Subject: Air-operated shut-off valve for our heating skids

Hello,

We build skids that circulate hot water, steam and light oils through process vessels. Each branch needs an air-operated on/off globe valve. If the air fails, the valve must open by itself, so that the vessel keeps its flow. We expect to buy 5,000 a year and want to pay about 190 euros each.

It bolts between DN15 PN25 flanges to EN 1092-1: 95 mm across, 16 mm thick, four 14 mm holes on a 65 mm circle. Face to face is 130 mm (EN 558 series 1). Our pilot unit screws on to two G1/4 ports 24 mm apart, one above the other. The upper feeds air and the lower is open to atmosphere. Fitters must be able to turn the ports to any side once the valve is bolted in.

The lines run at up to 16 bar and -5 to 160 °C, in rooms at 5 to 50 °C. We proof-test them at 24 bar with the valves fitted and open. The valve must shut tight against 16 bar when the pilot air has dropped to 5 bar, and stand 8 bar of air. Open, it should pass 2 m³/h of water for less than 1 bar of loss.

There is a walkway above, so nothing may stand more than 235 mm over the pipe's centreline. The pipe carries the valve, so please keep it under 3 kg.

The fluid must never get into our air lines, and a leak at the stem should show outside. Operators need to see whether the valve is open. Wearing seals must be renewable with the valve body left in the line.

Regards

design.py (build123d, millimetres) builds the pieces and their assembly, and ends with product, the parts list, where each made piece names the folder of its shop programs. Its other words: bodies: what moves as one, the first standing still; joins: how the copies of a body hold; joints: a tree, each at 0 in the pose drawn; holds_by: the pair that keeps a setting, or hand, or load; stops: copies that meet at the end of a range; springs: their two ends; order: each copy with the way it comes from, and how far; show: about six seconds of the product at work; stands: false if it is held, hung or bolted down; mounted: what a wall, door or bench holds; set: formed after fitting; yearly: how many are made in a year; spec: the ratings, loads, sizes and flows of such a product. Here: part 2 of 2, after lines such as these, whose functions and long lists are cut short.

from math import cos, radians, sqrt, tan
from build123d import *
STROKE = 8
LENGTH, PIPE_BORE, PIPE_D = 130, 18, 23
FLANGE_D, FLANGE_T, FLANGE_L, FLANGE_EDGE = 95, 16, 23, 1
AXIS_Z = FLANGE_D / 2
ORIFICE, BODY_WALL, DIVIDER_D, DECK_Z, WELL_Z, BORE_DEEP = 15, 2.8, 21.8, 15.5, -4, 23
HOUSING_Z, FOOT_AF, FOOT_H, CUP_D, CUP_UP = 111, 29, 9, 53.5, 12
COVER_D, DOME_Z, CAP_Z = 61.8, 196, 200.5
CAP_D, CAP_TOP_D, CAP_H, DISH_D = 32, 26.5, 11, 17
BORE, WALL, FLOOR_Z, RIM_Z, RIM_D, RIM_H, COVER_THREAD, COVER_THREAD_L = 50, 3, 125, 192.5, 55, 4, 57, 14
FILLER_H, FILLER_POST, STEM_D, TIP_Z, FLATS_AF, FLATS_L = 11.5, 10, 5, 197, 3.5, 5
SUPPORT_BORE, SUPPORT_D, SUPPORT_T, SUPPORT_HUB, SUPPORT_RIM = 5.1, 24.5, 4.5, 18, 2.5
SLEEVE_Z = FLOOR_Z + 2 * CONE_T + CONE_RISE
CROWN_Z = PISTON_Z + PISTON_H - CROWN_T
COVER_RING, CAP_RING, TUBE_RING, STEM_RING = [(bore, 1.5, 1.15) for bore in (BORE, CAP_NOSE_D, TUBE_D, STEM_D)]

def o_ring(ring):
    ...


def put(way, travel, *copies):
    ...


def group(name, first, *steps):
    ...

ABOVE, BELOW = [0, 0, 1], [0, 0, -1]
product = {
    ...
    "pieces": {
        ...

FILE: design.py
        "Piston seal": {"bought": "pneumatic piston seal, Z profile, 50 x 41 x 2.55", "material": "rubber FKM", "finish": "black rubber"},
        "Cover O-ring": o_ring(COVER_RING),
        "Cap O-ring": o_ring(CAP_RING),
    },
    "bodies": {"valve": ["Body-1"],
               "housing": ["Housing-1", "Port insert-1", "Port insert-2", "Filler-1", "Cover O-ring-1", "Cover-1", "Cap O-ring-1", "Clear cap-1"],
               "spindle": ["Spindle-1", "Disc-1", "Seat seal-1", "Seal retainer-1", "Cross pin-1", "Support washer-1", "Piston washer-1",
                           "Spindle O-ring-1", "Piston-1", "Piston seal-1", "Piston nut-1", "Indicator-1"]},
    # The nipple is tightened on the neck with 45 N m and the guide sleeve on the tube with 20, metal on metal
    # The threads of guide sleeve and indicator have thread lock, which is no join here
    "joins": [["Flange-1", "Body-1", "weld"], ["Flange-2", "Body-1", "weld"],  # orbital TIG butt welds, on a mandrel in the bores
              ["Gland tube-1", "Nipple-1", "weld"],  # laser, all round, 2 deep
              ["Seat ring-1", "Body-1", "press"],
              ["Disc-1", "Seal retainer-1", "stake"], ["Cross pin-1", "Disc-1", "press"], ["Guide bush-1", "Guide sleeve-1", "press"],
              ["Seat seal-1", "Disc-1", "press"], ["Snap ring-1", "Gland tube-1", "snap"],
              ["Housing-1", "Port insert-1", "overmould"], ["Housing-1", "Port insert-2", "overmould"]],
    "joints": [{"name": "stroke", "type": "slide", "on": "valve", "moves": "spindle", "at": [0, 0, AXIS_Z + SLEEVE_Z], "axis": BELOW,
                "range": [0, STROKE]},  # only the seals' friction keeps the round spindle from turning
               {"name": "aim ports", "type": "hinge", "on": "valve", "moves": "housing", "at": [0, 0, AXIS_Z + HOUSING_Z + FOOT_H], "axis": ABOVE,
                "holds_by": ["Disc spring-1", "Housing-1"]}],  # all round, with about 12 N m from a spanner on the foot
    "stops": [{"joint": "stroke", "at": 0, "between": ["Piston washer-1", "Cover-1"]},
              {"joint": "stroke", "at": STROKE, "between": ["Seat seal-1", "Seat ring-1"]}],
    "springs": [{"copy": "Return spring-1", "from": ["housing", [0, 0, AXIS_Z + FLOOR_Z + FILLER_H]],
                 "to": ["spindle", [0, 0, AXIS_Z + CROWN_Z - SUPPORT_RIM]]}],
    "order": [  # threaded pieces are screwed in, and rings are stretched on, along these straight ways
        {"put": ["Body-1"]}, *put([-1, 0, 0], 20, "Flange-1"), *put([1, 0, 0], 20, "Flange-2"),
        *put(ABOVE, 75, "Seat ring-1"),
        group("plug", "Disc-1", *put(BELOW, 10, "Seat seal-1", "Seal retainer-1"), *put(ABOVE, 15, "Spindle-1"), *put([0, 1, 0], 25, "Cross pin-1")),
        group("guide", "Guide sleeve-1", *put(ABOVE, 15, "Guide bush-1")),
        group("piston", "Piston-1", *put(BELOW, 10, "Piston seal-1")),
        group("cover", "Cover-1", *put(BELOW, 30, "Cover O-ring-1")),
        group("cap", "Clear cap-1", *put(BELOW, 10, "Cap O-ring-1")),
        # The housing is moulded round its inserts, not pushed on to them
        {"group": "cylinder", "steps": [{"put": ["Port insert-1", "Port insert-2"]}, *put([1, 0, 0], 20, "Housing-1")]},
        # Bore, seals and packing get silicone grease; the V-rings go singly over a sleeve on the stem, and are loaded last
        group("actuator", "Nipple-1", *put(ABOVE, 75, "Gland tube-1", "Wiper-1"), *put(BELOW, 10, "Body gasket-1"), *put(BELOW, 150, "@plug"),
              *put(ABOVE, 140, "Spreader ring-1", "PTFE V-ring-1", "Rubber V-ring-1", "PTFE V-ring-2", "Backing ring-1",
                   "Packing washer-1", "Packing spring-1", "Packing washer-2",
                   "Backing ring-2", "PTFE V-ring-4", "Rubber V-ring-2", "PTFE V-ring-3", "Spreader ring-2"),
              *put(ABOVE, 90, "Snap ring-1", "Support ring-1", "Tube O-ring-1", "@cylinder", "Disc spring-1", "Disc spring-2", "@guide"),
              *put(ABOVE, 75, "Filler-1", "Return spring-1", "Support washer-1", "@piston", "Spindle O-ring-1", "Piston washer-1", "Piston nut-1",
                   "Indicator-1", "@cover", "@cap")),
        *put(ABOVE, 60, "@actuator"), *put([0, -1, 0], 20, "Lock screw-1")],
    "show": [{"move": {"stroke": to}, "seconds": 1.5} for to in (STROKE, 0, STROKE, 0)],
    "stands": False,
    "mounted": ["Flange-1", "Flange-2"],
    "spec": {
        "size": [LENGTH, FLANGE_D, AXIS_Z + CAP_Z + CAP_H],
        "grams": 2400,
        "celsius": [5, 140],
        "mates": [["Port insert-1", "G1/4 port"], ["Port insert-2", "G1/4 port"], ["Flange-1", "PCD 65"], ["Flange-2", "PCD 65"]],
        "work": [{"drive": "stroke", "by": "fluid", "out": "stroke", "travel": STROKE, "newtons": 500, "rated": 860}],  # 4.4 bar of pilot air
        "loads": [{"in": "Body-1", "bar": 25}, {"in": "Housing-1", "bar": 10}, {"in": "Cover-1", "bar": 10}],
        "flows": [{"of": "water", "bar": 16, "in": [2 - LENGTH / 2, 0, AXIS_Z], "out": [LENGTH / 2 - 2, 0, AXIS_Z],
                   "open": {"stroke": 0}, "shut": {"stroke": STROKE}, "bore": ORIFICE}]},  # the seat's; the chute is a crescent of 150 mm2
}
